Builders of robot welding cells buy this unit and fit it into cells of their own. They weld long frames, racks and chassis parts, and the robot can't reach every seam while the work lies still. They need a head-and-tailstock welding positioner: a machine that carries a long fixture between two stands and turns it about a level axis, as one more axis of the robot.

It should be lifted into the cell and anchored as one aligned unit. It works two shifts indoors, among spatter, fumes and grinding dust, and often holds an off-centre load still for a whole weld. Welding current returns through the work, and must not harm the bearings or the drive. A power cut must not let the load swing. The fixtures already exist, so their fixing pattern is given.

This is a middle-priced product. It must undercut a specially built machine, but buyers will pay for accuracy and easy service.

| Need | Target or limit |
|---|---|
| Payload | 500 kg, centre of gravity up to 150 mm off the axis |
| Turn | At least one full turn in one sweep |
| Speed | 60°/s or more |
| Repeatability | ±0.2 mm, 400 mm from the axis |
| Supply | 380 V servo axis of 1.5 kW, from the robot's cabinet |
| Power off | Holds the rated load |
| Weld return | 500 A, to a cable plug with a 13 mm pin |
| Fixtures | 1,800 × 800 mm; M10 screws every 150 mm in two rows 750 mm apart; 10 mm pins 1,650 mm apart |
| Clear radius for the work | 650 mm |
| Axis above the floor | 750 to 950 mm |
| Footprint on the floor | 3,100 × 800 mm |
| Mass, empty | 600 kg |
| Volume | 200 a year |

## Design

**What the load asks**

The off-centre load sets the drive: 500 × 9.81 × 0.15 = 736 N m, held for minutes at a time. Starting adds to it. With the work's mass spread at a radius of about 0.3 m, its inertia is 500 × (0.3² + 0.15²) = 56 kg m², and reaching 60°/s in half a second takes about 120 N m more. I want the continuous rating above 860 N m and a good peak beyond that.

The fixtures are flat and fix along two long rows, so they can't be trusted to span two metres. Bolting them straight between two faceplates would make every fixture a structural beam. I give the machine a turning frame instead, open in the middle so that the torch reaches both sides.

**Frame and stand**

The rows 750 mm apart put the rails' centre lines there, and 50 mm wide tube makes the frame 800 wide. It is 2,050 long, which leaves about 2,020 between the hub bolts' heads for an 1,800 fixture. The rails are S235 tube, 80 × 50 × 5. With the load 150 mm off centre, one rail takes 70% of it. As a point load at mid-length that gives 0.7 × 4,905 × 2.05 / 4 = 1,760 N m. At a drilled section of about 18 cm³, ignoring the strip beneath, the stress is 98 MPa against a yield of 235. Each turn reverses it, so the fatigue of the holes and stitch welds must be worked out before release.

A 5 mm wall is too thin for M10 threads and no reference for a fixture, so flat strips are welded under the tubes. They are faced to 10 mm after welding, then tapped, and the rail strips are reamed for the pins.

Two pedestals anchored separately would leave their alignment to whoever installs them. I join them with a floor beam of 70 × 70 × 5 tube, whose two pads are milled in one set-up. Six anchor plates spread the floor anchors to 610 mm across. The whole machine lifts straight up, under a spreader beam, by four M12 eye bolts of 340 kg each. A stiff machine can hang on two of its four slings. Two M10 bolts would then hold only 460 kg, but any two of these hold 680. Each pedestal is a 5 mm plate bent to a U and closed by a 20 mm wall that carries the axis. Cast pedestals would need patterns, and 200 machines a year don't repay them when saw, laser, brake and welding do the job.

The axis is 840 mm up. The deck's screw heads reach 87, so the work has a clear radius of 753.

**One stiff end, one forgiving end**

The head reducer also carries its end of the frame. If I take that end as rigid and the tail as a hinge 2.27 m away, the worst place for the load gives 0.193 × 4,905 × 2.27 = 2.15 kN m. The frame, at an estimated 121 kg, adds 0.34. A reducer rated for 2,940 N m of tilting takes this without a separate spindle.

The tail must then not fight the head, so it runs in a self-aligning four-bolt unit with a 60 mm bore. Even with the whole 6.1 kN over the tail, 52 mm from the flange, the shaft sees 317 N m and 15 MPa.

**Drive**

A planetary box with 5 arc minutes of play would let the work move 0.58 mm at 400 mm radius, more than the 0.4 mm that ±0.2 allows. A direct torque motor would have to hold 736 N m all shift, at a price this product can't carry. I choose a cycloidal reducer of 161 to 1, rated 1,078 N m with a peak of 2,695.

The 1.5 kW servo gives 7.16 N m at 2,000 rpm. At 80% efficiency that is 7.16 × 161 × 0.8 = 920 N m at the frame, and lifting the load takes only 5.7 N m at the motor. The amplifier limits the peak to the reducer's. The motor's brake of 15 N m holds 2,415 N m at the frame.

A flat motor sunk into its adapter ends 142 mm behind the pedestal's face, inside the 205 mm depth. The adapter also takes a standard 130 frame servo, which would stand out through the window. The reducer's seat and recess and the motor's bore are turned in one chucking, so the welded wall has no part in centring the pinion.

**Keeping 500 A out of the bearings**

A trailing return cable would be about 20 mm thick and would wind round the hub among the spatter. I use two copper-graphite brushes on the bare back of the head flange: 500 A over 2 × 12.5 cm² is 20 A/cm². From there the current passes through an insulated terminal to the welding socket.

The flange must therefore be insulated from the reducer and still take its torque. Phenolic laminate goes under it, round its bolts and under their heads. Nine M12 at 80 N m clamp with 300 kN, and at a mean radius of 59.5 mm and a friction of 0.15 they hold 2,680 N m. If the faces are greasy and 30% of the preload has settled, 1,250 N m is left, still above the rated 920.

Two hardened dowels back them up. Round holes would need either perfect spacing or play, so each dowel stands in a laminate bush that finds its place along a radial slot. The tail bearing has a laminate plate and four collars.

**Cables, assembly and service**

No cable crosses the turn. The cabinet's power and encoder cables enter low in the head and plug in behind an access panel. The battery box for the encoder sits there too, beside the earth screws.

The adapter goes in through the window and is screwed from the frame's side. The reducer follows from that side, and the motor from the window. Brushes, insulator and flange come next, then bushes, cups and bolts. The frame is craned in with the tail pushed back, each hub is bolted and dowelled, and then the tail's grub screws are locked. Sockets, cables and covers follow. Grease enters by a nipple reached through the window and leaves at the flange's rim. An 8 mm pin through a fixed bracket finds the zero again.

**Check against the brief**

- **Payload:** met by calculation for drive and reducer, 736 N m against 920, and 2.5 kN m of tilting moment against 2.94. The frame's fatigue is open.
- **Turn:** met, a full turn each way from level. The limits are in software and there is no hard stop.
- **Speed:** met by calculation, 2,000 × 6 / 161 = 74.5°/s against 60.
- **Repeatability:** to be tested. I expect about one arc minute, or 0.12 mm at 400.
- **Supply:** met, 380 V and 1.5 kW.
- **Power off:** met by calculation, 2,415 N m against 736. The load's swing before the brake bites is still to be worked out and tested.
- **Weld return:** to be tested. The socket and the pair of brushes are rated for 500 A, but the brushes' heating and wear are not yet known. Nor is the insulation's resistance once brush dust has settled on it.
- **Fixtures:** met, M10 every 150 mm, rows 750 and pins 1,650 mm apart, and 2,020 mm of length for 1,800.
- **Clear radius:** met, 753 mm against 650.
- **Axis height:** met, 840 mm, within 750 to 950.
- **Footprint:** met, 2,755 × 720 mm within 3,100 × 800. The turning frame sweeps 805 mm above it.
- **Mass:** met at about 500 kg against 600, to be confirmed on the scales.
- **Price:** not costed, so undercutting a special machine isn't shown until the parts are quoted. The volume suits every process chosen.

Some weak spots stay open. At peak torque the flange bolts are at the edge of slipping. If friction vanished, each bush would carry 2,695 / 0.156 = 17.3 kN, with little margin at its edge, so after a collision the bushes are inspected and the zero is set again. The amplifier's peak must drop to the greasy joint's 1,250 N m, and the dowels must reach deeper than their 16 mm into the bushes.

The frame is not stiff, least of all on edge. With its corners counted as hinges, the strips left out and the fixture limp, 2,450 N on each rail sags it by 2,450 × 2,050³ / (48 × 210,000 × 420,000) = 5 mm. Robot paths must be taught at the welding angle, with the load on. If buyers, still to be asked, can't allow this sag, the rails must be wider.

The head's window stays open, for a longer servo and for the grease gun. Dust gets in until a deep cover is added, and a hand could reach the bare weld terminal, so an insulating rubber boot covers that terminal and its lug. The boot is threaded on the cable before the lug is crimped, and pressed over the terminal once the lug is bolted. Its edge stands 6 mm off the wall, too little for a finger. The zero pin bridges the insulation, so it must be out before welding. A switch that blocks welding with the pin in must be added.

design.py (build123d, millimetres) builds the pieces and their assembly, and ends with product, the parts list, where each made piece names the folder of its shop programs. Its other words: bodies: what moves as one, the first standing still; joins: how the copies of a body hold; joints: a tree, each at 0 in the pose drawn; flexible: thin and springy; stops: copies that meet at the end of a range; couples: gears, screws, belts and cables; springs: their two ends; cables: drawn only; order: each copy with the way it comes from, and how far; show: about six seconds of the product at work; stands: false if it is held, hung or bolted down; mounted: what a wall, door or bench holds; carries: the load of its use; yearly: how many are made in a year; spec: the ratings, loads, sizes and flows of such a product; turn: leaves its place by turning; drives: what moves each axis; tools: tool points with their payload; unit: two parts of one bought reducer or screw; tolerances: datums, sizes and fits that matter, by piece. Part 1 of 3:

FILE: design.py
"""Head-and-tailstock welding positioner, 500 kg: one level axis that turns a tube frame between two pedestals."""

import math

from build123d import *


# ---------------------------------------------------------------- layout
AXIS_HEIGHT = 840
SPAN = 2245  # between the pedestals' inner faces; the head's face is y = 0
TILT = 10
PAYLOAD, LOAD_OFFSET = 500, 150
FIT = 0.04  # play of a pilot in its H7 bore
CLOSE_FIT, LOOSE_FIT = 0.02, 0.2  # that of the reducer's and the motor's ground pilots, and of a pilot that only guides
DOWEL_OVER, DOWEL_SLIP = 0.01, 0.03  # an m6 pin is so much over its size, and grips in an H7 hole; an F7 hole lets it go
LEAD_IN = 1
SKIM = 1  # milled off a plate where it seats
CLEAR = {5: 5.5, 6: 6.6, 8: 9, 10: 11, 12: 13.5, 16: 18}  # clearance holes
TAP_ROOM = 3  # a blind hole is drilled this much deeper than its thread
PITCH = {5: 0.8, 6: 1, 8: 1.25, 10: 1.5, 12: 1.75, 16: 2}
WASHER = {6: (6.4, 12, 1.6), 8: (8.4, 16, 1.6), 10: (10.5, 20, 2), 12: (13, 24, 2.5), 16: (17, 30, 3)}  # ISO 7089
LOCK_WASHER = {6: (6.1, 9.9, 1.6), 10: (10.2, 18.1, 2.2)}  # DIN 7980 and DIN 127 B


def polar(radius, angle):
    return radius * math.cos(math.radians(angle)), radius * math.sin(math.radians(angle))


def on_ray(radius, angle, points):
    """Points that are given outward and sideways from a place on a circle."""
    return [polar(math.hypot(radius + x, y), angle + math.degrees(math.atan2(y, radius + x))) for x, y in points]


def grid(xs, ys):
    return [(x, y) for x in xs for y in ys]


def both(value):
    return -value, value


# ---------------------------------------------------------------- pedestal
PEDESTAL_W, PEDESTAL_D, PEDESTAL_TOP = 400, 205, 1000
WALL, WALL_BEND = 5, 5  # shell plate and its inner radius
SEAT_T = 20
TOP_T = 12
FOOT_W, FOOT_D, FOOT_T, FOOT_R = 490, 305, 11, 6
FOOT_BOLTS = grid(both(222.5), [0]) + grid(both(153), both(125))
FOOT_DOWEL, FOOT_DOWELS = 16, grid(both(165), [0])
DOWEL_PRESS = 0.02  # these dowels stay in the base pads, whose holes are reamed this much under
FOOT_SLOT = 19  # the second dowel stands in a slot of the foot plate
PLATE_T = 10  # ribs, gussets, anchor plates and lips

# ---------------------------------------------------------------- floor beam
BEAM_TUBE, BEAM_WALL, BEAM_R = 70, 5, 10
BEAM_TOP = PLATE_T + BEAM_TUBE
BEAM_L = SPAN + PEDESTAL_D + FOOT_D
BEAM_RAIL_X = (FOOT_W - BEAM_TUBE) / 2
CROSS_L = FOOT_W - 2 * BEAM_TUBE
PAD_Y = (SPAN + PEDESTAL_D) / 2  # from the middle of the beam
PAD_TUBE_Y = (FOOT_D - BEAM_TUBE) / 2  # from the middle of a pad
CROSS_PITCH = 550
PAD_T, PAD_OPENING = 14, (270, 140, 20)  # milled from 15
VENT = 16  # under each bolt; it clears the tip and vents the tube for welding
RAIL_VENTS = grid(both(PAD_Y), [FOOT_BOLTS[1][0] - BEAM_RAIL_X])
CROSS_VENTS = grid(both(FOOT_BOLTS[-1][0]), [FOOT_BOLTS[-1][1] - PAD_TUBE_Y])
DECK_W, DECK_L, DECK_T = 480, 2135, 4  # it bears a person
DECK_SCREWS = [410 * (k - 2.5) for k in range(6)]  # along each rail
ANCHOR_L, ANCHOR_W, ANCHOR_R = 185, 140, 8  # from the rail's inner side outward
ANCHOR_HOLE, LEVELLER = (130, 40), (130, -40)
ANCHOR_GUSSET = [(0, 0), (110, 0), (110, 10), (20, 52), (0, 52)]

FOOT_TOP = BEAM_TOP + PAD_T + FOOT_T
SHELL_H = PEDESTAL_TOP - TOP_T - FOOT_TOP
INSIDE_W = PEDESTAL_W - 2 * WALL
WINDOW_W, WINDOW_H, WINDOW_Z, OPENING_R = 280, 350, 750, 15
WINDOW_SCREWS = grid(both(162), (-190, 0, 190))
SILL_H, SILL_SLIT, SILL_PLAY = 60, 3, 0.2
COVER_T, COVER_R, COVER_RIM = 2, 6, 9  # rim: from the screws to the edge
PANEL_Z, PANEL_OPENING = 397, (270, 200)
PANEL_SCREWS = [p for p in grid((-151, 0, 151), (-116, 0, 116)) if p != (0, 0)]
SIDE_Z, SIDE_DEPTH, SIDE_OPENING = 812, 103, (200, 90)
SIDE_SCREWS = grid(both(111), both(60))
PORT_D, PORT_X, PORT_Z = 54, 83, 205
PORT_NOTCH = (6, 28.5)  # width and reach; it keys the welding socket against the plug's twist
SERVICE_D, SERVICE_AT = 90, (-PORT_X, PORT_Z - AXIS_HEIGHT)  # in the head's inner wall, for a driver on the welding socket
SERVICE_SCREWS, SERVICE_THREAD = grid(both(45), both(45)), 10
SHELF_TOP, SHELF_D = 545, PEDESTAL_D - WALL - SEAT_T
WIDE_GROMMET, SMALL_GROMMET = (38, -72, 76), (158, -72, 48)  # x, y and hole
RIB_X = 140
RIB_H = SHELF_TOP - WALL - FOOT_TOP
RIB = [(10, 0), (120, 0), (120, 15), (25, RIB_H), (0, RIB_H), (0, 10)]  # the cut corner clears the weld
EYES = grid(both(162), [-50])
HOIST_RING = (-48, -58)

# ---------------------------------------------------------------- frame
FRAME_L, FRAME_W, FRAME_START = 2050, 800, 140
TUBE_W, TUBE_H, TUBE_WALL, TUBE_R = 50, 80, 5, 10
STRIP_T, STRIP_STOCK = 10, 2  # the strips are faced once the frame is welded
FRAME_H = TUBE_H + STRIP_T
END_STRIP_L = FRAME_W - 2 * TUBE_W
FIXTURE_THREAD, FIXTURE_PITCH = 10, 150  # holes for the fixtures
RAIL_HOLES = [(FIXTURE_PITCH * k, 0) for k in range(-6, 7)]
FIXTURE_DOWEL, FIXTURE_DOWELS = 10, grid(both(5.5 * FIXTURE_PITCH), [0])  # H7 in each rail, for a fixture's round and diamond pins
END_HOLES = [(FIXTURE_PITCH * k, 0) for k in (-2, -1, 1, 2)]
CORNER_GUSSET = [(0, 0), (80, 0), (80, 8), (8, 80), (0, 80)]
HUB_T, HUB_R = 19, 20
HUB_OUTLINE = [(112, -58), (112, 58), (86, 110), (-86, 110), (-112, 58), (-112, -58), (-86, -110), (86, -110)]
HUB_BOLTS = grid((-50, 0, 50), both(80))
HUB_DOWEL, HUB_DOWEL_L, HUB_DOWEL_DEPTH = 10, 32, 14  # the pilot centres a hub and one dowel clocks it
FLANGE_DOWEL_AT = (-25, 80)
HUB_DOWEL_AT = (FLANGE_DOWEL_AT[0], -FLANGE_DOWEL_AT[1])
PILOT_D, PILOT_H, PILOT_DEPTH = 65, 4, 5
LIP = [(-105, 0), (105, 0), (105, 20), (85, 40), (-85, 40), (-105, 20)]

# ---------------------------------------------------------------- head drive; z runs along the axis from the head's face
FLANGE_D, FLANGE_T = 280, 30
FLANGE_FRONT = FRAME_START - HUB_T
FLANGE_BACK = FLANGE_FRONT - FLANGE_T
INSULATOR_D, INSULATOR_T, INSULATOR_RIM = 192, 4, 4
OUTPUT_FACE = FLANGE_BACK - INSULATOR_T
# Each three flange bolts bear on a steel plate in a laminate cup, and two dowels in laminate bushes carry the torque
GROUP_RADIUS, GROUP_ANGLES = 59, (60, 180, 300)
GROUP_BOLTS = [polar(12, 180 + 120 * k) for k in range(3)]  # x runs outward
POCKETS, POCKET_D, POCKET_FLOOR = [polar(GROUP_RADIUS, a) for a in GROUP_ANGLES], 52, 8
CUP_D, CUP_BORE, CUP_FLOOR, CUP_H = 51.6, 48.4, 2, 21.5
CLAMP_D, CLAMP_T = 48, 6
BOLT_COLLAR, COLLAR_HOLE = (12.4, 15, 9.5), 15.5  # bore, outside, length
BOLT_CAP = (20, 1.5, 5)  # across, thickness, length of its peg
OUTPUT_DOWEL, OUTPUT_DOWEL_L = 12, 40
DOWEL_RADIUS, CARRIER_HOLE_ANGLES = 78, (32, 152, 208, 328)
DOWEL_ANGLES = CARRIER_HOLE_ANGLES[::2]  # the dowels stand in two opposite H7 holes of the carrier
OUTPUT_DOWELS = [polar(DOWEL_RADIUS, a) for a in DOWEL_ANGLES]
# Each bush drives by two flats in a radial slot of the flange, along which it finds its dowel as it is pressed in
BUSH_SLOT_L, BUSH_SLOT_W, BUSH_SLOT_R = 23, 16, 6.5
FLAT_PLACE = 0.025  # each flat and each flank of a slot lies within this, either way
BUSH_D, BUSH_PRESS, BUSH_L = 18.5, 0.04, FLANGE_T - 0.5
BUSH_FLATS, BUSH_BORE = BUSH_SLOT_W + BUSH_PRESS, OUTPUT_DOWEL + DOWEL_OVER + BUSH_PRESS  # the slot closes the bore onto the dowel

# The zero is pinned through a dowelled bracket into a notch of the flange; the gap keeps spatter from bridging them
MASTER_PIN, MASTER_NOTCH, MASTER_DEPTH, MASTER_GAP = 8, 14, 12, 10  # the notch: in from the rim, and deep from the front
MASTER_BRACKET = (40, 126, 70, 5)  # foot, height, width, thickness
MASTER_SCREWS, MASTER_DOWELS = grid([27], both(10)), grid([27], both(25))
MASTER_RADIUS, MASTER_Z = FLANGE_D / 2 + MASTER_GAP, FLANGE_FRONT - MASTER_DEPTH / 2
SMALL_DOWEL, SMALL_DOWEL_L = 8, 20
SMALL_DOWEL_GRIP = SMALL_DOWEL - 0.01  # N7, where such a dowel stays for good

# cycloidal reducer, RV 110E class: its pilot, flange and output diameters are the class's
REDUCER_PILOT, REDUCER_FLANGE, REDUCER_OUTPUT = 208, 244, 182
REDUCER_BACK, REDUCER_SEAT, REDUCER_FLANGE_TOP, CASE_FRONT = -8, 3, 19, 81
CASE_BOLTS = [polar(113, 15 + 30 * k) for k in range(12)]
OUTPUT_BOLTS, OUTPUT_THREAD = [p for a in GROUP_ANGLES for p in on_ray(GROUP_RADIUS, a, GROUP_BOLTS)], 24
MODULE, PINION_TEETH, GEAR_TEETH, SHIFT = 1.5, 12, 48, 0.3
PINS, PIN_D, PIN_RADIUS, THROW = 40, 7, 87, 1.5
RATIO = 1 + PINS * GEAR_TEETH // PINION_TEETH
CRANKS = [polar(MODULE * (PINION_TEETH + GEAR_TEETH) / 2, 120 * k) for k in range(3)]
POSTS = [polar(55, 60 + 120 * k) for k in range(3)]
JOURNAL_D, ECCENTRIC_D, POST_D, RUNNING = 20, 30, 36, 0.06
MAIN_BEARING = (166, 194, 16, 9, 28)  # bore, outside, width, ball, count
DISCS_FROM, DISC_PITCH, DISC_T = 14, 15, 14.8
DISCS_TO = DISCS_FROM + 2 * DISC_PITCH
GEARS_FROM, GEAR_T = 77, 8
OUTPUT_SEAL = (REDUCER_OUTPUT, 200, 10)
OUTPUT_SEAL_Z = 70
PILOT_RING, OUTPUT_RING, MOTOR_RING = (203, 3), (172, 2.5), (121, 2.5)  # O-rings: bore and cord
RING_GROOVE_W, RING_GROOVE_DEPTH = 4, 2.4
FACE_GROOVE_W, FACE_GROOVE_DEPTH = 3.4, 1.9
BOLT_RING, BOLT_RING_DEPTH, INSULATOR_HOLE = (13, 1.5), 1.15, 12.5  # each output bolt and dowel has a seal of its own
BOLT_RING_SEAT = BOLT_RING[0] + 2 * BOLT_RING[1]
CASE_RING_Z = -4

# The adapter reaches through the wall, and carries the reducer and the motor on one axis
ADAPTER_D, ADAPTER_BACK = 276, -55
ADAPTER_SEAT, ADAPTER_FLOOR = SKIM - SEAT_T, REDUCER_BACK - 1
ADAPTER_BOSS, BACK_SPOT = 246, 280  # bored and faced in the seat plate
ADAPTER_SCREWS, ADAPTER_DOWEL_AT = [polar(131, 15 + 30 * k) for k in range(12)], polar(131, 0)
CLOCKING_HOLE = SMALL_DOWEL + 0.5  # in the seat plate
CASE_THREAD, ADAPTER_THREAD, MOTOR_THREAD = 22, 19, 15  # all are blind
# Grease goes in low at the motor's end, and leaves beyond the spur gears by the flange's rim, which is turned to the top for it
GREASE_WAY, GREASE_PORT, GREASE_THREAD = 7, 5, 11  # M8 x 1 at the mouths
INLET_ANGLE, INLET_RADIUS, INLET_Z = 240, 92, -26.5
INLET_AT, NIPPLE_AT = polar(INLET_RADIUS, INLET_ANGLE), polar(118, INLET_ANGLE)  # a grease gun reaches the nipple through the window
OUTLET_RADIUS, OUTLET_Z = 78, FLANGE_T / 2
OUTLET_AT = polar(OUTLET_RADIUS, 0)

# flat servo motor of no named make: its sizes must be checked against the one that is bought
MOTOR_FACE, MOTOR_FLANGE_D, MOTOR_FLANGE_T, MOTOR_SPIGOT = -32, 204, 12, 110
MOTOR_D, MOTOR_BODY_END, MOTOR_CAP_D, MOTOR_END = 166, -108, 92, -142
MOTOR_BOLTS = [polar(93, 45 + 90 * k) for k in range(4)]
SQUARE_MOTOR_BOLTS = [polar(145 / 2, 45 + 90 * k) for k in range(4)]  # the adapter also takes a standard 130 frame servo, with the same spigot and shaft
MOTOR_SHAFT, MOTOR_SHAFT_END = 22, 3
MOTOR_BEARING, MOTOR_BEARINGS_Z = (25, 47, 12, 6, 10), (-46, -94)  # 6005
MOTOR_SEAL = (25, 40, 7)
STATOR_D, AIR_GAP_D, STACK_FROM, STACK_TO = 154, 104, -76, -52
BRAKE_D, BRAKE_FROM, BRAKE_TO, BRAKE_DISC_Z = 84, -122, -96, -104
KEY_W, KEY_L, KEY_DEPTH, KEY_Z = 6, 25, 3.5, -11  # DIN 6885 A
PINION_HUB_D, PINION_HUB_FROM, PINION_HUB_TO = 36, -24, 10
MOTOR_SOCKET_Z = -88
POWER_ANGLE, POWER_THREAD, POWER_PLUG = 295, 23, (27, 50, 12)  # plug: across, long, cable
SIGNAL_ANGLE, SIGNAL_THREAD, SIGNAL_PLUG = 268, 12, (15, 36, 7)
MOTOR_SOCKET_H, PLUG_GRIP = 16, 9

# weld return: x runs outward from a brush's middle, or from the feed-through
FEED_RADIUS, FEED_ANGLE = 168, 232
BRUSH_RADIUS, BRUSH_ANGLES = 124, [FEED_ANGLE + a for a in both(24)]
BRUSH_T, BRUSH_W, BRUSH_L = 25, 50, 32  # an IEC 60136 size
BRUSH_PLAY, BRUSH_TRAVEL, BRUSH_WEAR = 0.3, 3, 8
BRUSH_BACK = FLANGE_BACK - BRUSH_L
LEAD_D, FERRULE_D, FERRULE_L, FERRULE_Z, LEAD_SLOT = 12, 13, 11, BRUSH_BACK + 7, 14
LEAD_STRAIGHT, LEAD_APEX = 55, (91, 28, 44)  # it loops from here through this point to its lug
KEEPER_Z, KEEPER_GROOVE = 78, (7, 3)  # a screw's tip stands in this groove, wide and deep, and keeps the brush in its holder
HOLDER_IN, HOLDER_WALL, HOLDER_OUT, HOLDER_W, HOLDER_FOOT, HOLDER_H = -18, 21, 40, 66, 50, 86
HOLDER_STEP = (15.5, 31)  # clears the reducer's flange, its bolts and the adapter's screws
HOLDER_SCREWS = grid([30], both(22))
GUIDE, GUIDE_FLOOR = (BRUSH_T + BRUSH_PLAY, BRUSH_W + BRUSH_PLAY), BRUSH_BACK - BRUSH_TRAVEL
RELIEF_D = 6  # drilled in the guide's corners
RELIEFS = grid(*(both(size / 2 - RELIEF_D / 4) for size in GUIDE))
SPRING_D, SPRING_WIRE, SPRING_COILS, SPRING_FREE, SPRING_FITTED = 20, 1.4, 7, 70, 24
SPRING_BORE, SPRING_SEAT = SPRING_D + 2, BRUSH_BACK - SPRING_FITTED
FEED_D, FEED_HOLE, FEED_CONTACT, FEED_BACK, FEED_FRONT = 30, 31, 22, -42, 14
FEED_FLANGE_D, FEED_FLANGE_T, FEED_SCREWS = 42, 6, grid([0], both(26))
FEED_COLLAR = 24  # the hexagon by which its contact is moulded in
LUG_THREAD, LUG_SPREAD = 19, 45
WELD_LUG = (10.5, 28, 4.5, 65, 19.5, 15, 26)  # 120 mm2: hole, palm width and thickness, length, tube, bore, barrel
BRUSH_LUG = (10.5, 21, 3.4, 52, 14.7, 11.6, 20)  # 70 mm2
EARTH_LUG = (6.4, 10, 1.2, 22, 4.2, 2.3, 7)  # 1.5 to 2.5 mm2
BOOT_REACH, BOOT_WALL, BOOT_ROOF, BOOT_HOLE = 42, 3, 21.5, 22  # over the feed-through's rear lug: between the ends' centres, wall, room above the palm's face, cable hole
WELD_SOCKET_BACK = 37  # from the shell's outer face to the lug
CONTACT_COLLAR = (27, 8)  # the hexagon that keys the contact in the socket's body

# behind the head's access panel: x runs to the left on the seat plate, y up from the floor
SOCKET_BRACKET, BRACKET_AT = (42, 65, 110, 4), (-20, 325)  # foot, height, width, thickness
BRACKET_SCREWS = grid([28], both(45))
POWER_SOCKET, SIGNAL_SOCKET = (-25, 25, 1.5, 30), (25, 16, 1.5, 19)  # off the bracket's middle, panel thread, pitch, nut
SOCKET_OUT, POWER_BACK, SIGNAL_BACK = 40, 48, 32  # from the seat plate; shell and gland behind the flange
BATTERY_AT, BATTERY_BOX, BATTERY_EAR_T = (-45, 440), (36, 64, 22), 2
BATTERY_SCREWS = grid(both(26), [0])
EARTHS_AT = grid((65, 100), [440])  # for the power socket's wire, and for the site's 16 mm2 bond
WALL_THREAD = 13

# ---------------------------------------------------------------- tail; z runs along the axis from the tail's face
TAIL_FLANGE_D, TAIL_FLANGE_T, TAIL_BOSS_D, TAIL_BOSS_T = 220, 22, 80, 14
TAIL_FRONT = SPAN - FRAME_START - FRAME_L - HUB_T
TAIL_BACK = TAIL_FRONT - TAIL_FLANGE_T - TAIL_BOSS_T
SHAFT_D, SHAFT_PLAY, SHAFT_END = 60, 0.02, -105
SHAFT_SEAT, SHAFT_PRESS, SHAFT_HEAD_D, SHAFT_HEAD_T = 62, 0.09, 78, 6
SHAFT_HEAD_SEAT = TAIL_FRONT - SHAFT_HEAD_T - 0.1  # the head lies just below the face
SHAFT_RELIEF = (61, 3)  # for the grinding wheel: diameter and width
TAIL_HOLE = 90
# UCF212 four-bolt bearing unit
UCF_SIDE, UCF_HUB_D, UCF_BOLT_PITCH, UCF_HOLE, UCF_FLANGE_T, UCF_H, UCF_MIDDLE = 175, 136, 143, 19, 20, 48, 29
UCF_SEAT, UCF_OUTER_W, UCF_RIM, UCF_INNER_L, UCF_SHORT, UCF_GRUB_Z = 110, 27, 75.6, 65.1, 25.4, 58.7
UCF_GRUB_ANGLES = (90, 210)  # one faces a hole in the top plate, the other the side opening
BEARING_BOLTS = grid(both(UCF_BOLT_PITCH / 2), both(UCF_BOLT_PITCH / 2))
BEARING_PAD, BEARING_PAD_T, BEARING_PAD_R = 185, 3, 20
BEARING_COLLAR, COLLAR_T = (16.4, 18.7, 18, WASHER[16][1]), 3  # bore, sleeve, its length, flange
KEY_HOLE, KEY_HOLE_AT = 20, (0, -SEAT_T - BEARING_PAD_T - UCF_GRUB_Z)

SEAT_FROM = FOOT_TOP - AXIS_HEIGHT
FEED_AT = polar(FEED_RADIUS, FEED_ANGLE)
SEAT_THREADS = [p for a in BRUSH_ANGLES for p in on_ray(BRUSH_RADIUS, a, HOLDER_SCREWS)] + on_ray(MASTER_RADIUS, 180, MASTER_SCREWS)  # M8
SEAT_DOWELS = on_ray(MASTER_RADIUS, 180, MASTER_DOWELS)
SERVICE_THREADS = [(SERVICE_AT[0] + x, SERVICE_AT[1] + y) for x, y in SERVICE_SCREWS]
WALL_THREADS = {6: [(x, y - AXIS_HEIGHT) for x, y in EARTHS_AT] + [(BRACKET_AT[0] + y, BRACKET_AT[1] + x - AXIS_HEIGHT) for x, y in BRACKET_SCREWS]
                + on_ray(FEED_RADIUS, FEED_ANGLE, FEED_SCREWS),
                5: [(BATTERY_AT[0] + x, BATTERY_AT[1] - AXIS_HEIGHT) for x, _ in BATTERY_SCREWS]}
SHELL_FRONT_THREADS = [(x, WINDOW_Z - FOOT_TOP + y) for x, y in WINDOW_SCREWS] + [(x, PANEL_Z - FOOT_TOP + y) for x, y in PANEL_SCREWS]
SHELL_SIDE_THREADS = [(SIDE_Z - FOOT_TOP + h, SIDE_DEPTH + d) for h, d in SIDE_SCREWS]

UP = (Align.CENTER, Align.CENTER, Align.MIN)
DOWN = (Align.CENTER, Align.CENTER, Align.MAX)


# ================================================================ features that many pieces share
def bore(points, d, start, end):
    """Holes along z through the part that is being built."""
    with Locations(*[(x, y, start) for x, y in points]):
        Cylinder(d / 2, end - start, align=UP, mode=Mode.SUBTRACT)


def blind_thread(points, d, start, depth, way=1):
    """A thread from z = start upward (way 1) or downward (-1), with its core hole beyond."""
    bore(points, d, *sorted((start, start + way * depth)))
    bore(points, d - PITCH[d], *sorted((start, start + way * (depth + TAP_ROOM))))


def grease_way(place, length):
    """A cross drilling from a rim, with the thread for its plug."""
    with Locations(place):
        Cylinder(GREASE_WAY / 2, length + GREASE_WAY / 2, align=DOWN, mode=Mode.SUBTRACT)
        Cylinder(8 / 2, GREASE_THREAD, align=DOWN, mode=Mode.SUBTRACT)


def half_section(points):
    """The sketch of a turned piece, from its (radius, z) corners."""
    with BuildSketch(Plane.XZ) as section:
        with BuildLine():
            Polyline(*points, close=True)
        make_face()
    return section.sketch


def ring_section(inner, outer, start, end):
    return half_section([(inner / 2, start), (outer / 2, start), (outer / 2, end), (inner / 2, end)])


def radial(angle, radius, z):
    """A place on a rim, with z pointing outward and x along the axis."""
    return Rot(0, 0, angle) * Pos(radius, 0, z) * Rot(0, 90, 0)


def flat_plate(outline, thickness):
    with BuildPart() as plate:
        with BuildSketch():
            with BuildLine():
                Polyline(*outline, close=True)
            make_face()
        extrude(amount=thickness, dir=(0, 0, 1))
    return plate.part


def box_tube(length, w, h, wall, r, mitred, holes):
    """A tube along x, its long side toward +y; holes: (points, d, side) in its top (1) or bottom (-1) wall."""
    with BuildPart() as tube:
        with BuildSketch(Plane.YZ):
            RectangleRounded(w, h, r)
            RectangleRounded(w - 2 * wall, h - 2 * wall, r - wall, mode=Mode.SUBTRACT)
        extrude(amount=length / 2, both=True)
        if mitred:
            for way in both(1):
                split(bisect_by=Plane((way * length / 2, w / 2, 0), z_dir=(-way, 1, 0)))
        for points, d, side in holes:
            bore(points, d, *sorted((0, side * h)))
    return tube.part


def cover_size(screws):
    return [2 * (max(p[k] for p in screws) + COVER_RIM) for k in (0, 1)]


def cover(screws):
    with BuildPart() as sheet:
        with BuildSketch():
            RectangleRounded(*cover_size(screws), COVER_R)
        extrude(amount=COVER_T)
        bore(screws, CLEAR[5], 0, COVER_T)
    return sheet.part


def angle_bracket(size, screws, screw_d, holes, dowels=()):
    """A foot along +x and an upright along +z, bent to one thickness; holes: (y, z, d) in the upright."""
    foot, height, width, t = size
    with BuildPart() as bracket:
        with BuildSketch(Plane.XZ) as section:
            Polygon((0, 0), (foot, 0), (foot, t), (t, t), (t, height), (0, height), align=None)
            fillet(section.vertices().sort_by_distance((0, 0, 0))[0], 2 * t)
            fillet(section.vertices().sort_by_distance((t, t, 0))[0], t)
        extrude(amount=width / 2, both=True)
        fillet(bracket.edges().filter_by(Axis.X).group_by(Axis.Z)[-1] + bracket.edges().filter_by(Axis.Z).group_by(Axis.X)[-1], COVER_R)
        bore(screws, CLEAR[screw_d], 0, t)
        if dowels:
            bore(dowels, SMALL_DOWEL + DOWEL_SLIP, 0, t)
        for y, z, d in holes:
            with Locations(Pos(0, y, z) * Rot(0, 90, 0)):
                Cylinder(d / 2, t, align=UP, mode=Mode.SUBTRACT)
    return bracket.part


# ================================================================ floor beam
def make_base_rail():
    return box_tube(BEAM_L, BEAM_TUBE, BEAM_TUBE, BEAM_WALL, BEAM_R, True, [(RAIL_VENTS, VENT, 1), (grid(DECK_SCREWS, [0]), 5, 1)])


def make_base_end_tube():
    return box_tube(FOOT_W, BEAM_TUBE, BEAM_TUBE, BEAM_WALL, BEAM_R, True, [(CROSS_VENTS, VENT, 1)])


def make_base_cross_tube():
    return box_tube(CROSS_L, BEAM_TUBE, BEAM_TUBE, BEAM_WALL, BEAM_R, False, [(CROSS_VENTS, VENT, 1)])


def make_base_pad():
    with BuildPart() as pad:
        with BuildSketch():
            RectangleRounded(FOOT_W, FOOT_D, FOOT_R)
            RectangleRounded(*PAD_OPENING, mode=Mode.SUBTRACT)
        extrude(amount=PAD_T)
        bore(FOOT_BOLTS, 12, 0, PAD_T)
        bore(FOOT_DOWELS, FOOT_DOWEL - DOWEL_PRESS, 0, PAD_T)
    return pad.part


def make_anchor_plate():
    with BuildPart() as plate:
        with BuildSketch():
            with Locations((ANCHOR_L / 2, 0)):
                RectangleRounded(ANCHOR_L, ANCHOR_W, ANCHOR_R)
        extrude(amount=PLATE_T)
        bore([ANCHOR_HOLE], CLEAR[16], 0, PLATE_T)  # for an M16 floor anchor
        bore([LEVELLER], 16, 0, PLATE_T)
    return plate.part


def make_anchor_gusset():
    return flat_plate(ANCHOR_GUSSET, PLATE_T)


def make_deck():
    with BuildPart() as deck:
        with BuildSketch():
            RectangleRounded(DECK_L, DECK_W, COVER_R)
        extrude(amount=DECK_T)
        bore(grid(DECK_SCREWS, both(BEAM_RAIL_X)), CLEAR[6], 0, DECK_T)  # wide for M5, as the holes lie far apart
    return deck.part


# ================================================================ pedestals
def make_foot_plate():
    with BuildPart() as foot:
        with BuildSketch():
            RectangleRounded(FOOT_W, FOOT_D, FOOT_R)
            with Locations(FOOT_DOWELS[1]):
                SlotOverall(FOOT_SLOT, FOOT_DOWEL + FIT, mode=Mode.SUBTRACT)
        extrude(amount=FOOT_T)
        bore(FOOT_BOLTS, CLEAR[12], 0, FOOT_T)
        bore(FOOT_DOWELS[:1], FOOT_DOWEL + FIT, 0, FOOT_T)
    return foot.part


def make_pedestal_shell():
    """The outer face lies on z = 0, y is the height, and both sides are bent toward +z."""
    with BuildPart() as shell:
        with BuildSketch(Plane.XZ) as section:
            Rectangle(PEDESTAL_W, PEDESTAL_D, align=(Align.CENTER, Align.MIN))
            fillet(section.vertices().group_by(Axis.Y)[0], WALL_BEND + WALL)
            with Locations((0, WALL + PEDESTAL_D)):
                RectangleRounded(INSIDE_W, 2 * PEDESTAL_D, WALL_BEND, mode=Mode.SUBTRACT)
        extrude(amount=-SHELL_H)
        with BuildSketch():
            with Locations((0, WINDOW_Z - FOOT_TOP)):
                RectangleRounded(WINDOW_W, WINDOW_H, OPENING_R)
            with Locations((0, PANEL_Z - FOOT_TOP)):
                RectangleRounded(*PANEL_OPENING, OPENING_R)
            with Locations(*grid(both(PORT_X), [PORT_Z - FOOT_TOP])):
                Circle(PORT_D / 2)
            with Locations((-PORT_X, PORT_Z - FOOT_TOP)):
                Rectangle(*PORT_NOTCH, align=(Align.CENTER, Align.MIN))
            with Locations(*SHELL_FRONT_THREADS):
                Circle(5 / 2)
        extrude(amount=WALL, mode=Mode.SUBTRACT)
        with BuildSketch(Plane.YZ.offset(PEDESTAL_W / 2)):  # a service opening
            with Locations((SIDE_Z - FOOT_TOP, SIDE_DEPTH)):
                RectangleRounded(*SIDE_OPENING, OPENING_R)
            with Locations(*SHELL_SIDE_THREADS):
                Circle(5 / 2)
        extrude(amount=-WALL, mode=Mode.SUBTRACT)
    return shell.part


def make_window_sill():
    with BuildPart() as sill:
        with BuildSketch() as outline:
            Rectangle(WINDOW_W - 2 * SILL_PLAY, SILL_H, align=(Align.CENTER, Align.MIN))
            fillet(outline.vertices().group_by(Axis.Y)[0], OPENING_R)
        extrude(amount=WALL)
    return sill.part


def make_head_seat_plate():
    """The axis is z, and the face toward the frame lies on z = 0."""
    with BuildPart() as plate:
        with BuildSketch():
            with Locations((0, SEAT_FROM)):
                Rectangle(INSIDE_W, SHELL_H, align=(Align.CENTER, Align.MIN))
        extrude(amount=-SEAT_T)
        for points, d in (([(0, 0)], ADAPTER_BOSS), (ADAPTER_SCREWS, CLEAR[8]), ([ADAPTER_DOWEL_AT], CLOCKING_HOLE), (SEAT_THREADS, 8),
                          (SEAT_DOWELS, SMALL_DOWEL_GRIP), ([FEED_AT], FEED_HOLE), ([SERVICE_AT], SERVICE_D)):
            bore(points, d, -SEAT_T, 0)
        bore([(0, 0)], BACK_SPOT, -SEAT_T, ADAPTER_SEAT)
        blind_thread(SERVICE_THREADS, 5, 0, SERVICE_THREAD, -1)
        for d, points in WALL_THREADS.items():
            blind_thread(points, d, -SEAT_T, WALL_THREAD)
    return plate.part


def make_tail_seat_plate():
    with BuildPart() as plate:
        with BuildSketch():
            with Locations((0, SEAT_FROM)):
                Rectangle(INSIDE_W, SHELL_H, align=(Align.CENTER, Align.MIN))
        extrude(amount=-SEAT_T)
        bore([(0, 0)], TAIL_HOLE, -SEAT_T, 0)
        bore(BEARING_BOLTS, 16, -SEAT_T, 0)
    return plate.part


def make_rib():
    return flat_plate(RIB, PLATE_T)


def make_shelf():
    with BuildPart() as shelf:
        with BuildSketch() as outline:
            with Locations((0, -SEAT_T)):
                Rectangle(INSIDE_W, SHELF_D, align=(Align.CENTER, Align.MAX))
            chamfer(outline.vertices().group_by(Axis.Y)[0], 2 * WALL_BEND)  # clears the shell's bends
        extrude(amount=WALL)
        for x, y, d in (WIDE_GROMMET, SMALL_GROMMET):
            bore([(x, y)], d, 0, WALL)
    return shelf.part


def make_top_plate():
    with BuildPart() as top:
        with BuildSketch() as outline:
            Rectangle(PEDESTAL_W, PEDESTAL_D, align=(Align.CENTER, Align.MAX))
            fillet(outline.vertices().group_by(Axis.Y)[0], WALL_BEND + WALL)
        extrude(amount=TOP_T)
        bore(EYES, 12, 0, TOP_T)
        bore([HOIST_RING], 8, 0, TOP_T)
    return top.part


def make_tail_top_plate():
    with BuildPart() as top:
        add(make_top_plate())
        bore([KEY_HOLE_AT], KEY_HOLE, 0, TOP_T)
    return top.part


def make_access_panel():
    return cover(PANEL_SCREWS)


def make_side_cover():
    return cover(SIDE_SCREWS)


def make_window_cover():  # on the tail
    return cover(WINDOW_SCREWS)


def make_service_cover():  # on the head's inner wall
    return cover(SERVICE_SCREWS)


SOCKET_HOLES = [(y, SOCKET_OUT, d + 0.4) for y, d, *_ in (POWER_SOCKET, SIGNAL_SOCKET)]
MASTER_HOLES = [(0, MASTER_Z, MASTER_PIN)]


def make_socket_bracket():
    return angle_bracket(SOCKET_BRACKET, BRACKET_SCREWS, 6, SOCKET_HOLES)


def make_mastering_bracket():
    return angle_bracket(MASTER_BRACKET, MASTER_SCREWS, 8, MASTER_HOLES, MASTER_DOWELS)


# ================================================================ frame
def make_frame_rail():
    return box_tube(FRAME_L, TUBE_W, TUBE_H, TUBE_WALL, TUBE_R, True, [(RAIL_HOLES + FIXTURE_DOWELS, VENT, -1)])


def make_frame_end_tube():
    return box_tube(FRAME_W, TUBE_W, TUBE_H, TUBE_WALL, TUBE_R, True, [(END_HOLES, VENT, -1)])


def fixture_strip(length, holes, dowels=()):
    """The fixture lies on its underside."""
    with BuildPart() as strip:
        Box(length, TUBE_W, STRIP_T)
        bore(holes, FIXTURE_THREAD, *both(STRIP_T / 2))
        if dowels:
            bore(dowels, FIXTURE_DOWEL, *both(STRIP_T / 2))
    return strip.part


def make_rail_strip():
    return fixture_strip(FRAME_L, RAIL_HOLES, FIXTURE_DOWELS)


def make_end_strip():
    return fixture_strip(END_STRIP_L, END_HOLES)


def make_corner_gusset():
    return flat_plate(CORNER_GUSSET, STRIP_T)


def make_hub_plate():
    """It is welded to the frame at z = 0, and faced at z = HUB_T."""
    r, floor = PILOT_D / 2, HUB_T - PILOT_DEPTH
    with BuildPart() as hub:
        with BuildSketch() as outline:
            Polygon(*HUB_OUTLINE, align=None)
            fillet(outline.vertices(), HUB_R)
        extrude(amount=HUB_T)
        revolve(half_section([(0, floor), (r, floor), (r, HUB_T - LEAD_IN), (r + LEAD_IN, HUB_T), (0, HUB_T)]), Axis.Z, mode=Mode.SUBTRACT)
        bore(HUB_BOLTS, CLEAR[12], 0, HUB_T)
        bore([HUB_DOWEL_AT], HUB_DOWEL + DOWEL_SLIP, 0, HUB_T)
    return hub.part


def make_hub_lip():
    return flat_plate(LIP, PLATE_T)


# ================================================================ head: turned and milled pieces
def pilot(z, play=FIT):
    """The corners of a pilot that stands on the face z, from its root to the axis."""
    r, end = (PILOT_D - play) / 2, z + PILOT_H
    return [(r, z), (r, end - LEAD_IN / 2), (r - LEAD_IN / 2, end), (0, end)]


def make_motor_adapter():
    rim, boss, recess, seat, c = ADAPTER_D / 2, (ADAPTER_BOSS - LOOSE_FIT) / 2, REDUCER_PILOT / 2, MOTOR_SPIGOT / 2, LEAD_IN
    with BuildPart() as adapter:
        revolve(half_section([
            (seat, ADAPTER_FLOOR), (recess, ADAPTER_FLOOR), (recess, REDUCER_SEAT - c), (recess + c, REDUCER_SEAT), (boss - c, REDUCER_SEAT),
            (boss, REDUCER_SEAT - c), (boss, ADAPTER_SEAT), (rim - c, ADAPTER_SEAT), (rim, ADAPTER_SEAT - c), (rim, ADAPTER_BACK + c), (rim - c, ADAPTER_BACK),
            (recess + c, ADAPTER_BACK), (recess, ADAPTER_BACK + c), (recess, MOTOR_FACE), (seat + c, MOTOR_FACE), (seat, MOTOR_FACE + c)]), Axis.Z)
        blind_thread(CASE_BOLTS, 10, REDUCER_SEAT, CASE_THREAD, -1)
        blind_thread(ADAPTER_SCREWS, 8, ADAPTER_SEAT, ADAPTER_THREAD, -1)
        blind_thread(MOTOR_BOLTS + SQUARE_MOTOR_BOLTS, 8, MOTOR_FACE, MOTOR_THREAD)
        bore([ADAPTER_DOWEL_AT], SMALL_DOWEL_GRIP, ADAPTER_SEAT - SMALL_DOWEL_L / 2 - 1, ADAPTER_SEAT)
        grease_way(radial(INLET_ANGLE, rim, INLET_Z), rim - INLET_RADIUS)
        bore([INLET_AT], GREASE_PORT, INLET_Z, ADAPTER_FLOOR)
        bore([NIPPLE_AT], GREASE_WAY, ADAPTER_BACK, INLET_Z)
        bore([NIPPLE_AT], 8, ADAPTER_BACK, ADAPTER_BACK + GREASE_THREAD)
    return adapter.part


def make_flange_insulator():
    rim, seat, c = INSULATOR_D / 2, REDUCER_OUTPUT / 2, LEAD_IN / 2
    with BuildPart() as insulator:
        revolve(half_section([(0, 0), (seat, 0), (seat, c - INSULATOR_RIM), (seat + c, -INSULATOR_RIM), (rim, -INSULATOR_RIM), (rim, INSULATOR_T), *pilot(INSULATOR_T, LOOSE_FIT)]), Axis.Z)
        bore(OUTPUT_BOLTS + OUTPUT_DOWELS, INSULATOR_HOLE, 0, INSULATOR_T)
        bore(OUTPUT_BOLTS + OUTPUT_DOWELS, BOLT_RING_SEAT, 0, BOLT_RING_DEPTH)
        bore([OUTLET_AT], GREASE_PORT, 0, INSULATOR_T)
        bore([OUTLET_AT], BOLT_RING_SEAT, INSULATOR_T - BOLT_RING_DEPTH, INSULATOR_T)
    return insulator.part


def make_head_flange():
    """The brushes run on its back, z = 0."""
    rim, seat, c = FLANGE_D / 2, PILOT_D / 2, LEAD_IN
    with BuildPart() as flange:
        revolve(half_section([(0, PILOT_DEPTH), (seat, PILOT_DEPTH), (seat, c), (seat + c, 0), (rim - c, 0), (rim, c), (rim, FLANGE_T - c), (rim - c, FLANGE_T), *pilot(FLANGE_T)]), Axis.Z)
        bore(POCKETS, POCKET_D, POCKET_FLOOR, FLANGE_T)
        bore(OUTPUT_BOLTS, COLLAR_HOLE, 0, POCKET_FLOOR)
        with BuildSketch():
            with Locations(*[Rot(0, 0, a) * Pos(DOWEL_RADIUS, 0) for a in DOWEL_ANGLES]):
                RectangleRounded(BUSH_SLOT_L, BUSH_SLOT_W, BUSH_SLOT_R)
        extrude(amount=FLANGE_T, mode=Mode.SUBTRACT)
        chamfer(flange.edges(Select.LAST).group_by(Axis.Z)[-1], LEAD_IN / 2)
        bore(HUB_BOLTS, 12, 0, FLANGE_T)
        bore([FLANGE_DOWEL_AT], HUB_DOWEL, FLANGE_T - HUB_DOWEL_DEPTH, FLANGE_T)
        bore([OUTLET_AT], GREASE_PORT, 0, OUTLET_Z)
        grease_way(radial(0, rim, OUTLET_Z), rim - OUTLET_RADIUS)
        with BuildSketch(Plane.XY.offset(FLANGE_T)):  # the notch for the mastering pin
            with Locations((-rim, 0)):
                SlotOverall(2 * MASTER_NOTCH, MASTER_PIN)
        extrude(amount=-MASTER_DEPTH, mode=Mode.SUBTRACT)
    return flange.part


def sleeve(hole, outside, length):
    """It stands on z = 0, and goes in with that end."""
    c = LEAD_IN / 2
    with BuildPart() as part:
        revolve(half_section([(hole / 2, 0), (outside / 2 - c, 0), (outside / 2, c), (outside / 2, length), (hole / 2, length)]), Axis.Z)
    return part.part


def make_bolt_collar():
    return sleeve(*BOLT_COLLAR)


def make_dowel_bush():
    """It goes in with the end on z = 0. The flats lie along the laminate's layers, so that the drive presses across them."""
    with BuildPart() as bush:
        with BuildSketch():
            Circle(BUSH_D / 2)
            Rectangle(2 * BUSH_D, BUSH_FLATS, mode=Mode.INTERSECT)
        extrude(amount=BUSH_L)
        chamfer(bush.edges().group_by(Axis.Z)[0], LEAD_IN / 2)
        bore([(0, 0)], BUSH_BORE, 0, BUSH_L)
    return bush.part


def make_bolt_cup():
    outside, inside, c = CUP_D / 2, CUP_BORE / 2, LEAD_IN / 2
    with BuildPart() as cup:
        revolve(half_section([(0, 0), (outside - c, 0), (outside, c), (outside, CUP_H), (inside + c, CUP_H), (inside, CUP_H - c), (inside, CUP_FLOOR), (0, CUP_FLOOR)]), Axis.Z)
        bore(GROUP_BOLTS, COLLAR_HOLE, 0, CUP_FLOOR)
    return cup.part


def make_clamp_plate():
    with BuildPart() as plate:
        with BuildSketch():
            Circle(CLAMP_D / 2)
        extrude(amount=CLAMP_T)
        bore(GROUP_BOLTS, WASHER[12][0], 0, CLAMP_T)
    return plate.part


def make_bearing_collar():
    """An insulating sleeve for a bolt; its flange bears on z = 0."""
    hole, outside, length, flange = BEARING_COLLAR
    c = LEAD_IN / 2
    with BuildPart() as part:
        revolve(half_section([(hole / 2, -length), (outside / 2 - c, -length), (outside / 2, c - length), (outside / 2, 0), (flange / 2, 0), (flange / 2, COLLAR_T), (hole / 2, COLLAR_T)]), Axis.Z)
    return part.part


def make_brush_holder():
    step_x, step_z = HOLDER_STEP
    with BuildPart() as holder:
        with BuildSketch(Plane.XZ):
            Polygon((HOLDER_IN, step_z), (step_x, step_z), (step_x, 0), (HOLDER_OUT, 0), (HOLDER_OUT, HOLDER_FOOT), (HOLDER_WALL, HOLDER_FOOT),
                    (HOLDER_WALL, HOLDER_H), (HOLDER_IN, HOLDER_H), align=None)
        extrude(amount=HOLDER_W / 2, both=True)
        with BuildSketch(Plane.XY.offset(GUIDE_FLOOR)):  # the guide, and the slot for the brush's lead
            Rectangle(*GUIDE)
            Rectangle(HOLDER_OUT, LEAD_SLOT, align=(Align.MIN, Align.CENTER))
        extrude(amount=HOLDER_H - GUIDE_FLOOR, mode=Mode.SUBTRACT)
        bore(RELIEFS, RELIEF_D, GUIDE_FLOOR, HOLDER_H)
        bore([(0, 0)], SPRING_BORE, SPRING_SEAT, GUIDE_FLOOR)
        bore(HOLDER_SCREWS, CLEAR[8], 0, HOLDER_FOOT)
        with Locations(radial(90, 0, KEEPER_Z)):
            Cylinder(6 / 2, HOLDER_W / 2, align=UP, mode=Mode.SUBTRACT)
    return holder.part


def make_brush_spring():
    with BuildPart() as spring:
        revolve(ring_section(SPRING_D - 2 * SPRING_WIRE, SPRING_D, 0, SPRING_FITTED), Axis.Z)
    return spring.part


# ================================================================ tail: turned and milled pieces
def make_tail_flange():
    rim, boss, seat, recess, c = TAIL_FLANGE_D / 2, TAIL_BOSS_D / 2, SHAFT_SEAT / 2, SHAFT_HEAD_D / 2 + 1, LEAD_IN
    back, floor = TAIL_FRONT - TAIL_FLANGE_T, SHAFT_HEAD_SEAT
    with BuildPart() as flange:
        revolve(half_section([(seat, TAIL_BACK + c), (seat + c, TAIL_BACK), (boss - c, TAIL_BACK), (boss, TAIL_BACK + c), (boss, back), (rim - c, back), (rim, back + c), (rim, TAIL_FRONT - c),
                              (rim - c, TAIL_FRONT), (recess, TAIL_FRONT), (recess, floor), (seat + c, floor), (seat, floor - c)]), Axis.Z)
        bore(HUB_BOLTS, 12, back, TAIL_FRONT)
        bore([FLANGE_DOWEL_AT], HUB_DOWEL, TAIL_FRONT - HUB_DOWEL_DEPTH, TAIL_FRONT)
    return flange.part


def make_tail_shaft():
    """Pressed into the tail flange; its head is shut in by the hub plate."""
    journal, seat, head, c = (SHAFT_D - SHAFT_PLAY) / 2, (SHAFT_SEAT + SHAFT_PRESS) / 2, SHAFT_HEAD_D / 2, LEAD_IN
    under, top = SHAFT_HEAD_SEAT, SHAFT_HEAD_SEAT + SHAFT_HEAD_T
    with BuildPart() as shaft:
        revolve(half_section([(0, SHAFT_END), (journal - c, SHAFT_END), (journal, SHAFT_END + c), (journal, TAIL_BACK), (seat, TAIL_BACK + 3 * c),
                              (seat, under), (head, under), (head, top), *pilot(top)]), Axis.Z)
        revolve(ring_section(SHAFT_RELIEF[0], SHAFT_HEAD_D, under - SHAFT_RELIEF[1], under), Axis.Z, mode=Mode.SUBTRACT)
    return shaft.part


def make_bearing_insulator():
    with BuildPart() as pad:
        with BuildSketch():
            RectangleRounded(BEARING_PAD, BEARING_PAD, BEARING_PAD_R)
        extrude(amount=BEARING_PAD_T)
        bore([(0, 0)], TAIL_HOLE, 0, BEARING_PAD_T)
        bore(BEARING_BOLTS, CLEAR[16], 0, BEARING_PAD_T)
    return pad.part


# ================================================================ bought: the reducer
def gear_section(teeth, shift, phase):
    """Involute teeth at 20 degrees, with 0.2 of backlash each."""
    pitch, angle = MODULE * teeth / 2, math.radians(20)
    base, root, tip = pitch * math.cos(angle), pitch + MODULE * (shift - 1.25), pitch + MODULE * (shift + 1)
    radii = [max(base, root) + (tip - max(base, root)) * f for f in (0, 0.5, 1)]

    def half(r):
        roll = math.acos(base / r)
        return math.degrees((math.pi / 2 + 2 * shift * math.tan(angle)) / teeth + math.tan(angle) - angle - math.tan(roll) + roll - 0.1 / pitch)

    with BuildSketch() as section:
        with BuildLine():
            for k in range(teeth):
                middle, step = phase + 360 * k / teeth, 360 / teeth
                rise, fall = ([polar(r, middle + way * half(r)) for r in radii] for way in both(1))
                gap = [polar(root, middle + half(radii[0])), polar(root, middle + step - half(radii[0]))]
                ThreePointArc(*rise)
                Line(rise[-1], fall[-1])
                ThreePointArc(*fall)
                Polyline(*([fall[0], *gap, polar(base, middle + step - half(base))] if root < base else gap))
        make_face()
    return section.sketch

def make_reducer_case():
    pilot_r, body, seat = (REDUCER_PILOT - CLOSE_FIT) / 2, REDUCER_PILOT / 2, MAIN_BEARING[1] / 2
    top, shoulder = REDUCER_FLANGE_TOP, seat - 5
    with BuildPart() as case:
        revolve(half_section([
            (seat, REDUCER_BACK), (pilot_r - 0.5, REDUCER_BACK), (pilot_r, REDUCER_BACK + 0.5), (pilot_r, REDUCER_SEAT), (REDUCER_FLANGE / 2, REDUCER_SEAT), (REDUCER_FLANGE / 2, top),
            (body, top), (body, CASE_FRONT), (OUTPUT_SEAL[1] / 2, CASE_FRONT), (OUTPUT_SEAL[1] / 2, OUTPUT_SEAL_Z), (seat, OUTPUT_SEAL_Z), (seat, DISCS_TO),
            (shoulder, DISCS_TO), (shoulder, DISCS_TO - 1), (PIN_RADIUS, DISCS_TO - 1), (PIN_RADIUS, DISCS_FROM + 1), (shoulder, DISCS_FROM + 1),
            (shoulder, DISCS_FROM), (seat, DISCS_FROM)]), Axis.Z)
        groove = [CASE_RING_Z + z for z in both(RING_GROOVE_W / 2)]
        revolve(ring_section(REDUCER_PILOT - 2 * RING_GROOVE_DEPTH, REDUCER_PILOT, *groove), Axis.Z, mode=Mode.SUBTRACT)
        with Locations(*[(*polar(PIN_RADIUS, TILT + 360 * k / PINS), DISCS_FROM + 1) for k in range(PINS)]):  # the ring of pins
            Cylinder(PIN_D / 2, DISCS_TO - DISCS_FROM - 2, align=UP)
        bore(CASE_BOLTS, CLEAR[10], REDUCER_SEAT, top)
    return case.part


def face_groove(ring, start):
    middle = ring[0] + ring[1]
    return ring_section(middle - FACE_GROOVE_W, middle + FACE_GROOVE_W, start - FACE_GROOVE_DEPTH, start)


def make_reducer_carrier():
    seat, width = MAIN_BEARING[0] / 2, MAIN_BEARING[2]
    shoulder, out = seat + 4, (REDUCER_OUTPUT - FIT) / 2
    with BuildPart() as carrier:
        revolve(half_section([(20, REDUCER_BACK), (shoulder, REDUCER_BACK), (shoulder, DISCS_FROM - width), (seat, DISCS_FROM - width), (seat, DISCS_FROM), (20, DISCS_FROM)]), Axis.Z)
        with Locations(*[(x, y, DISCS_FROM) for x, y in POSTS]):
            Cylinder(POST_D / 2, DISCS_TO - DISCS_FROM, align=UP)
        revolve(half_section([(12, DISCS_TO), (seat, DISCS_TO), (seat, DISCS_TO + width), (shoulder, DISCS_TO + width), (shoulder, OUTPUT_SEAL_Z - 3),
                              (out, OUTPUT_SEAL_Z - 3), (out, OUTPUT_FACE - 0.5), (out - 0.5, OUTPUT_FACE), (12, OUTPUT_FACE)]), Axis.Z)
        revolve(face_groove(OUTPUT_RING, OUTPUT_FACE), Axis.Z, mode=Mode.SUBTRACT)
        bore(CRANKS, JOURNAL_D, REDUCER_BACK, OUTPUT_FACE)
        bore(CRANKS, MODULE * (GEAR_TEETH + 2), GEARS_FROM - 1, OUTPUT_FACE)
        bore(OUTPUT_BOLTS, 12, OUTPUT_FACE - OUTPUT_THREAD, OUTPUT_FACE)
        bore([polar(DOWEL_RADIUS, a) for a in CARRIER_HOLE_ANGLES], OUTPUT_DOWEL, OUTPUT_FACE - OUTPUT_DOWEL_L / 2 - 1, OUTPUT_FACE)
    return carrier.part


def make_reducer_crankshaft():
    with BuildPart() as crank:
        with Locations((0, 0, REDUCER_BACK + 2)):
            Cylinder((JOURNAL_D - RUNNING) / 2, GEARS_FROM - REDUCER_BACK - 2, align=UP)
        with Locations((THROW, 0, DISCS_FROM + DISC_PITCH / 2), (-THROW, 0, DISCS_TO - DISC_PITCH / 2)):
            Cylinder((ECCENTRIC_D - RUNNING) / 2, DISC_T)
        extrude(Pos(0, 0, GEARS_FROM) * gear_section(GEAR_TEETH, -SHIFT, 180 / GEAR_TEETH), GEAR_T, dir=(0, 0, 1))
    return crank.part


def cycloid_disc(way):
    """One lobe fewer than there are pins; way: the side to which its eccentric points."""
    points, count = [], 8 * (PINS - 1)
    for k in range(count):
        t = 2 * math.pi * k / count
        middle = Vector(PIN_RADIUS * math.cos(t) - THROW * math.cos(PINS * t), PIN_RADIUS * math.sin(t) - THROW * math.sin(PINS * t))
        outward = Vector(PIN_RADIUS * math.cos(t) - THROW * PINS * math.cos(PINS * t), PIN_RADIUS * math.sin(t) - THROW * PINS * math.sin(PINS * t))
        points.append((middle - outward.normalized() * (PIN_D / 2 + 0.3)) * way)
    with BuildPart() as disc:
        with BuildSketch():
            with BuildLine():
                Spline(*points, periodic=True)
            make_face()
        extrude(amount=DISC_T / 2, both=True)
        bore(CRANKS, ECCENTRIC_D, *both(DISC_T))
        bore(POSTS, POST_D + 2 * THROW + 1, *both(DISC_T))
        bore([(0, 0)], POST_D, *both(DISC_T))
    return disc.part


def make_reducer_rear_disc():
    return cycloid_disc(1)


def make_reducer_front_disc():
    return cycloid_disc(-1)


def make_reducer_input_gear():
    """Bored for the motor's shaft, with its keyway and a set screw."""
    with BuildPart() as gear:
        revolve(half_section([(0, MOTOR_SHAFT_END), (MOTOR_SHAFT / 2, MOTOR_SHAFT_END), (MOTOR_SHAFT / 2, PINION_HUB_FROM), (PINION_HUB_D / 2, PINION_HUB_FROM),
                              (PINION_HUB_D / 2, PINION_HUB_TO - 3), (9, PINION_HUB_TO), (9, GEARS_FROM - 2), (0, GEARS_FROM - 2)]), Axis.Z)
        extrude(Pos(0, 0, GEARS_FROM - 2) * gear_section(PINION_TEETH, SHIFT, 0), GEAR_T + 2.5, dir=(0, 0, 1))
        with Locations((0, 0, PINION_HUB_FROM)):
            Box(MOTOR_SHAFT / 2 + 2.8, KEY_W, MOTOR_SHAFT_END - PINION_HUB_FROM, align=(Align.MIN, Align.CENTER, Align.MIN), mode=Mode.SUBTRACT)
        with Locations(radial(90, 0, KEY_Z)):
            Cylinder(6 / 2, PINION_HUB_D, align=UP, mode=Mode.SUBTRACT)
    return gear.part


def bearing_outer_ring(size):
    """With its balls; it stands on z = 0."""
    inner, outer, width, ball, count = size
    with BuildPart() as ring:
        revolve(ring_section((inner + outer) / 2 + RUNNING, outer, 0, width), Axis.Z)
        with Locations((0, 0, width / 2)):
            with PolarLocations((inner + outer) / 4, count):
                Sphere(ball / 2)
    return ring.part


def bearing_inner_ring(size):
    inner, outer, width, ball, _ = size
    with BuildPart() as ring:
        revolve(ring_section(inner, (inner + outer) / 2 - RUNNING, 0, width), Axis.Z)
        with Locations((0, 0, width / 2)):
            Torus((inner + outer) / 4, ball / 2 + 0.1, mode=Mode.SUBTRACT)
    return ring.part


def lip_seal(size):
    """The air side lies on z = 0, and the lip faces the grease at +z."""
    shaft, outer, w = size
    r, h = shaft / 2, (outer - shaft) / 2
    case = [(0.93, 0), (1, 0.1), (1, 0.9), (0.93, 1), (0.76, 1), (0.72, 0.95), (0.72, 0.28)]
    lip = [(0.3, 0.28), (0.25, 0.42), (0.36, 0.8), (0.3, 0.95), (0.23, 0.95), (0, 0.72), (0.2, 0.28), (0.22, 0)]
    with BuildPart() as seal:
        revolve(half_section([(r + a * h, b * w) for a, b in case] + [(r + a * w, b * w) for a, b in lip]), Axis.Z)
    return seal.part


def o_ring(size):
    with BuildPart() as ring:
        Torus((size[0] + size[1]) / 2, size[1] / 2)
    return ring.part


# ================================================================ bought: the servo
def make_servo_housing():
    body, cap, room, spigot, seat = MOTOR_D / 2, MOTOR_CAP_D / 2, STATOR_D / 2, (MOTOR_SPIGOT - CLOSE_FIT) / 2, MOTOR_BEARING[1] / 2
    flange, (front, rear), width = MOTOR_FACE - MOTOR_FLANGE_T, MOTOR_BEARINGS_Z, MOTOR_BEARING[2]
    nose, boss = front + width + MOTOR_SEAL[2], seat + 6.5
    with BuildPart() as housing:
        revolve(half_section([
            (MOTOR_SEAL[1] / 2, nose), (spigot - 0.5, nose), (spigot, nose - 0.5), (spigot, MOTOR_FACE), (MOTOR_FLANGE_D / 2, MOTOR_FACE), (MOTOR_FLANGE_D / 2, flange),
            (body, flange), (body, MOTOR_BODY_END + 6), (body - 6, MOTOR_BODY_END), (cap, MOTOR_BODY_END), (cap, MOTOR_END + 4), (cap - 4, MOTOR_END), (0, MOTOR_END),
            (0, MOTOR_END + 4), (BRAKE_D / 2, MOTOR_END + 4), (BRAKE_D / 2, BRAKE_TO), (seat - 3, BRAKE_TO), (seat - 3, rear), (seat, rear), (seat, rear + width),
            (boss, rear + width), (boss, STACK_FROM - 12), (room, STACK_FROM - 12), (room, STACK_TO + 10), (boss, STACK_TO + 10), (boss, front), (seat, front),
            (seat, front + width), (MOTOR_SEAL[1] / 2, front + width)]), Axis.Z)
        revolve(face_groove(MOTOR_RING, MOTOR_FACE), Axis.Z, mode=Mode.SUBTRACT)
        for k in range(3):  # cooling grooves
            revolve(ring_section(MOTOR_D - 5, MOTOR_D, STACK_TO - 3 - 7 * k, STACK_TO - 7 * k), Axis.Z, mode=Mode.SUBTRACT)
        bore(MOTOR_BOLTS, CLEAR[8], flange, MOTOR_FACE)
        for angle, d in ((POWER_ANGLE, POWER_THREAD), (SIGNAL_ANGLE, SIGNAL_THREAD)):  # the two sockets
            with Locations(radial(angle, body, MOTOR_SOCKET_Z)):
                Box(d + 3, d + 3, 7)
                Cylinder(d / 2, MOTOR_SOCKET_H, align=UP)
    return housing.part


def make_servo_stator():
    with BuildPart() as stator:
        revolve(ring_section(AIR_GAP_D, STATOR_D, STACK_FROM, STACK_TO), Axis.Z)
        with Locations((0, 0, (STACK_FROM + STACK_TO) / 2)):
            with PolarLocations((AIR_GAP_D + STATOR_D) / 4 - 1, 12):  # the coils
                Box(16, 24, STACK_TO - STACK_FROM + 14)
    return stator.part


def make_servo_rotor():
    (front, rear), width = MOTOR_BEARINGS_Z, MOTOR_BEARING[2]
    shaft, journal, drum = MOTOR_SHAFT / 2, MOTOR_BEARING[0] / 2, AIR_GAP_D / 2 - 0.6
    with BuildPart() as rotor:
        revolve(half_section([
            (0, MOTOR_SHAFT_END), (shaft - 1, MOTOR_SHAFT_END), (shaft, MOTOR_SHAFT_END - 1), (shaft, PINION_HUB_FROM - 2), (journal, PINION_HUB_FROM - 2), (journal, front),
            (journal + 2.5, front), (journal + 2.5, STACK_TO), (drum, STACK_TO), (drum, STACK_FROM), (journal + 2.5, STACK_FROM), (journal + 2.5, rear + width),
            (journal, rear + width), (journal, rear), (8, rear), (8, BRAKE_FROM + 1), (4, BRAKE_FROM + 1), (4, BRAKE_FROM - 10), (0, BRAKE_FROM - 10)]), Axis.Z)
        revolve(ring_section(0, BRAKE_D - 20, BRAKE_DISC_Z, BRAKE_DISC_Z + 4), Axis.Z)  # the brake's disc
        with BuildSketch(Plane(radial(0, shaft - KEY_DEPTH, KEY_Z))):
            SlotOverall(KEY_L, KEY_W)
        extrude(amount=KEY_W, mode=Mode.SUBTRACT)
    return rotor.part
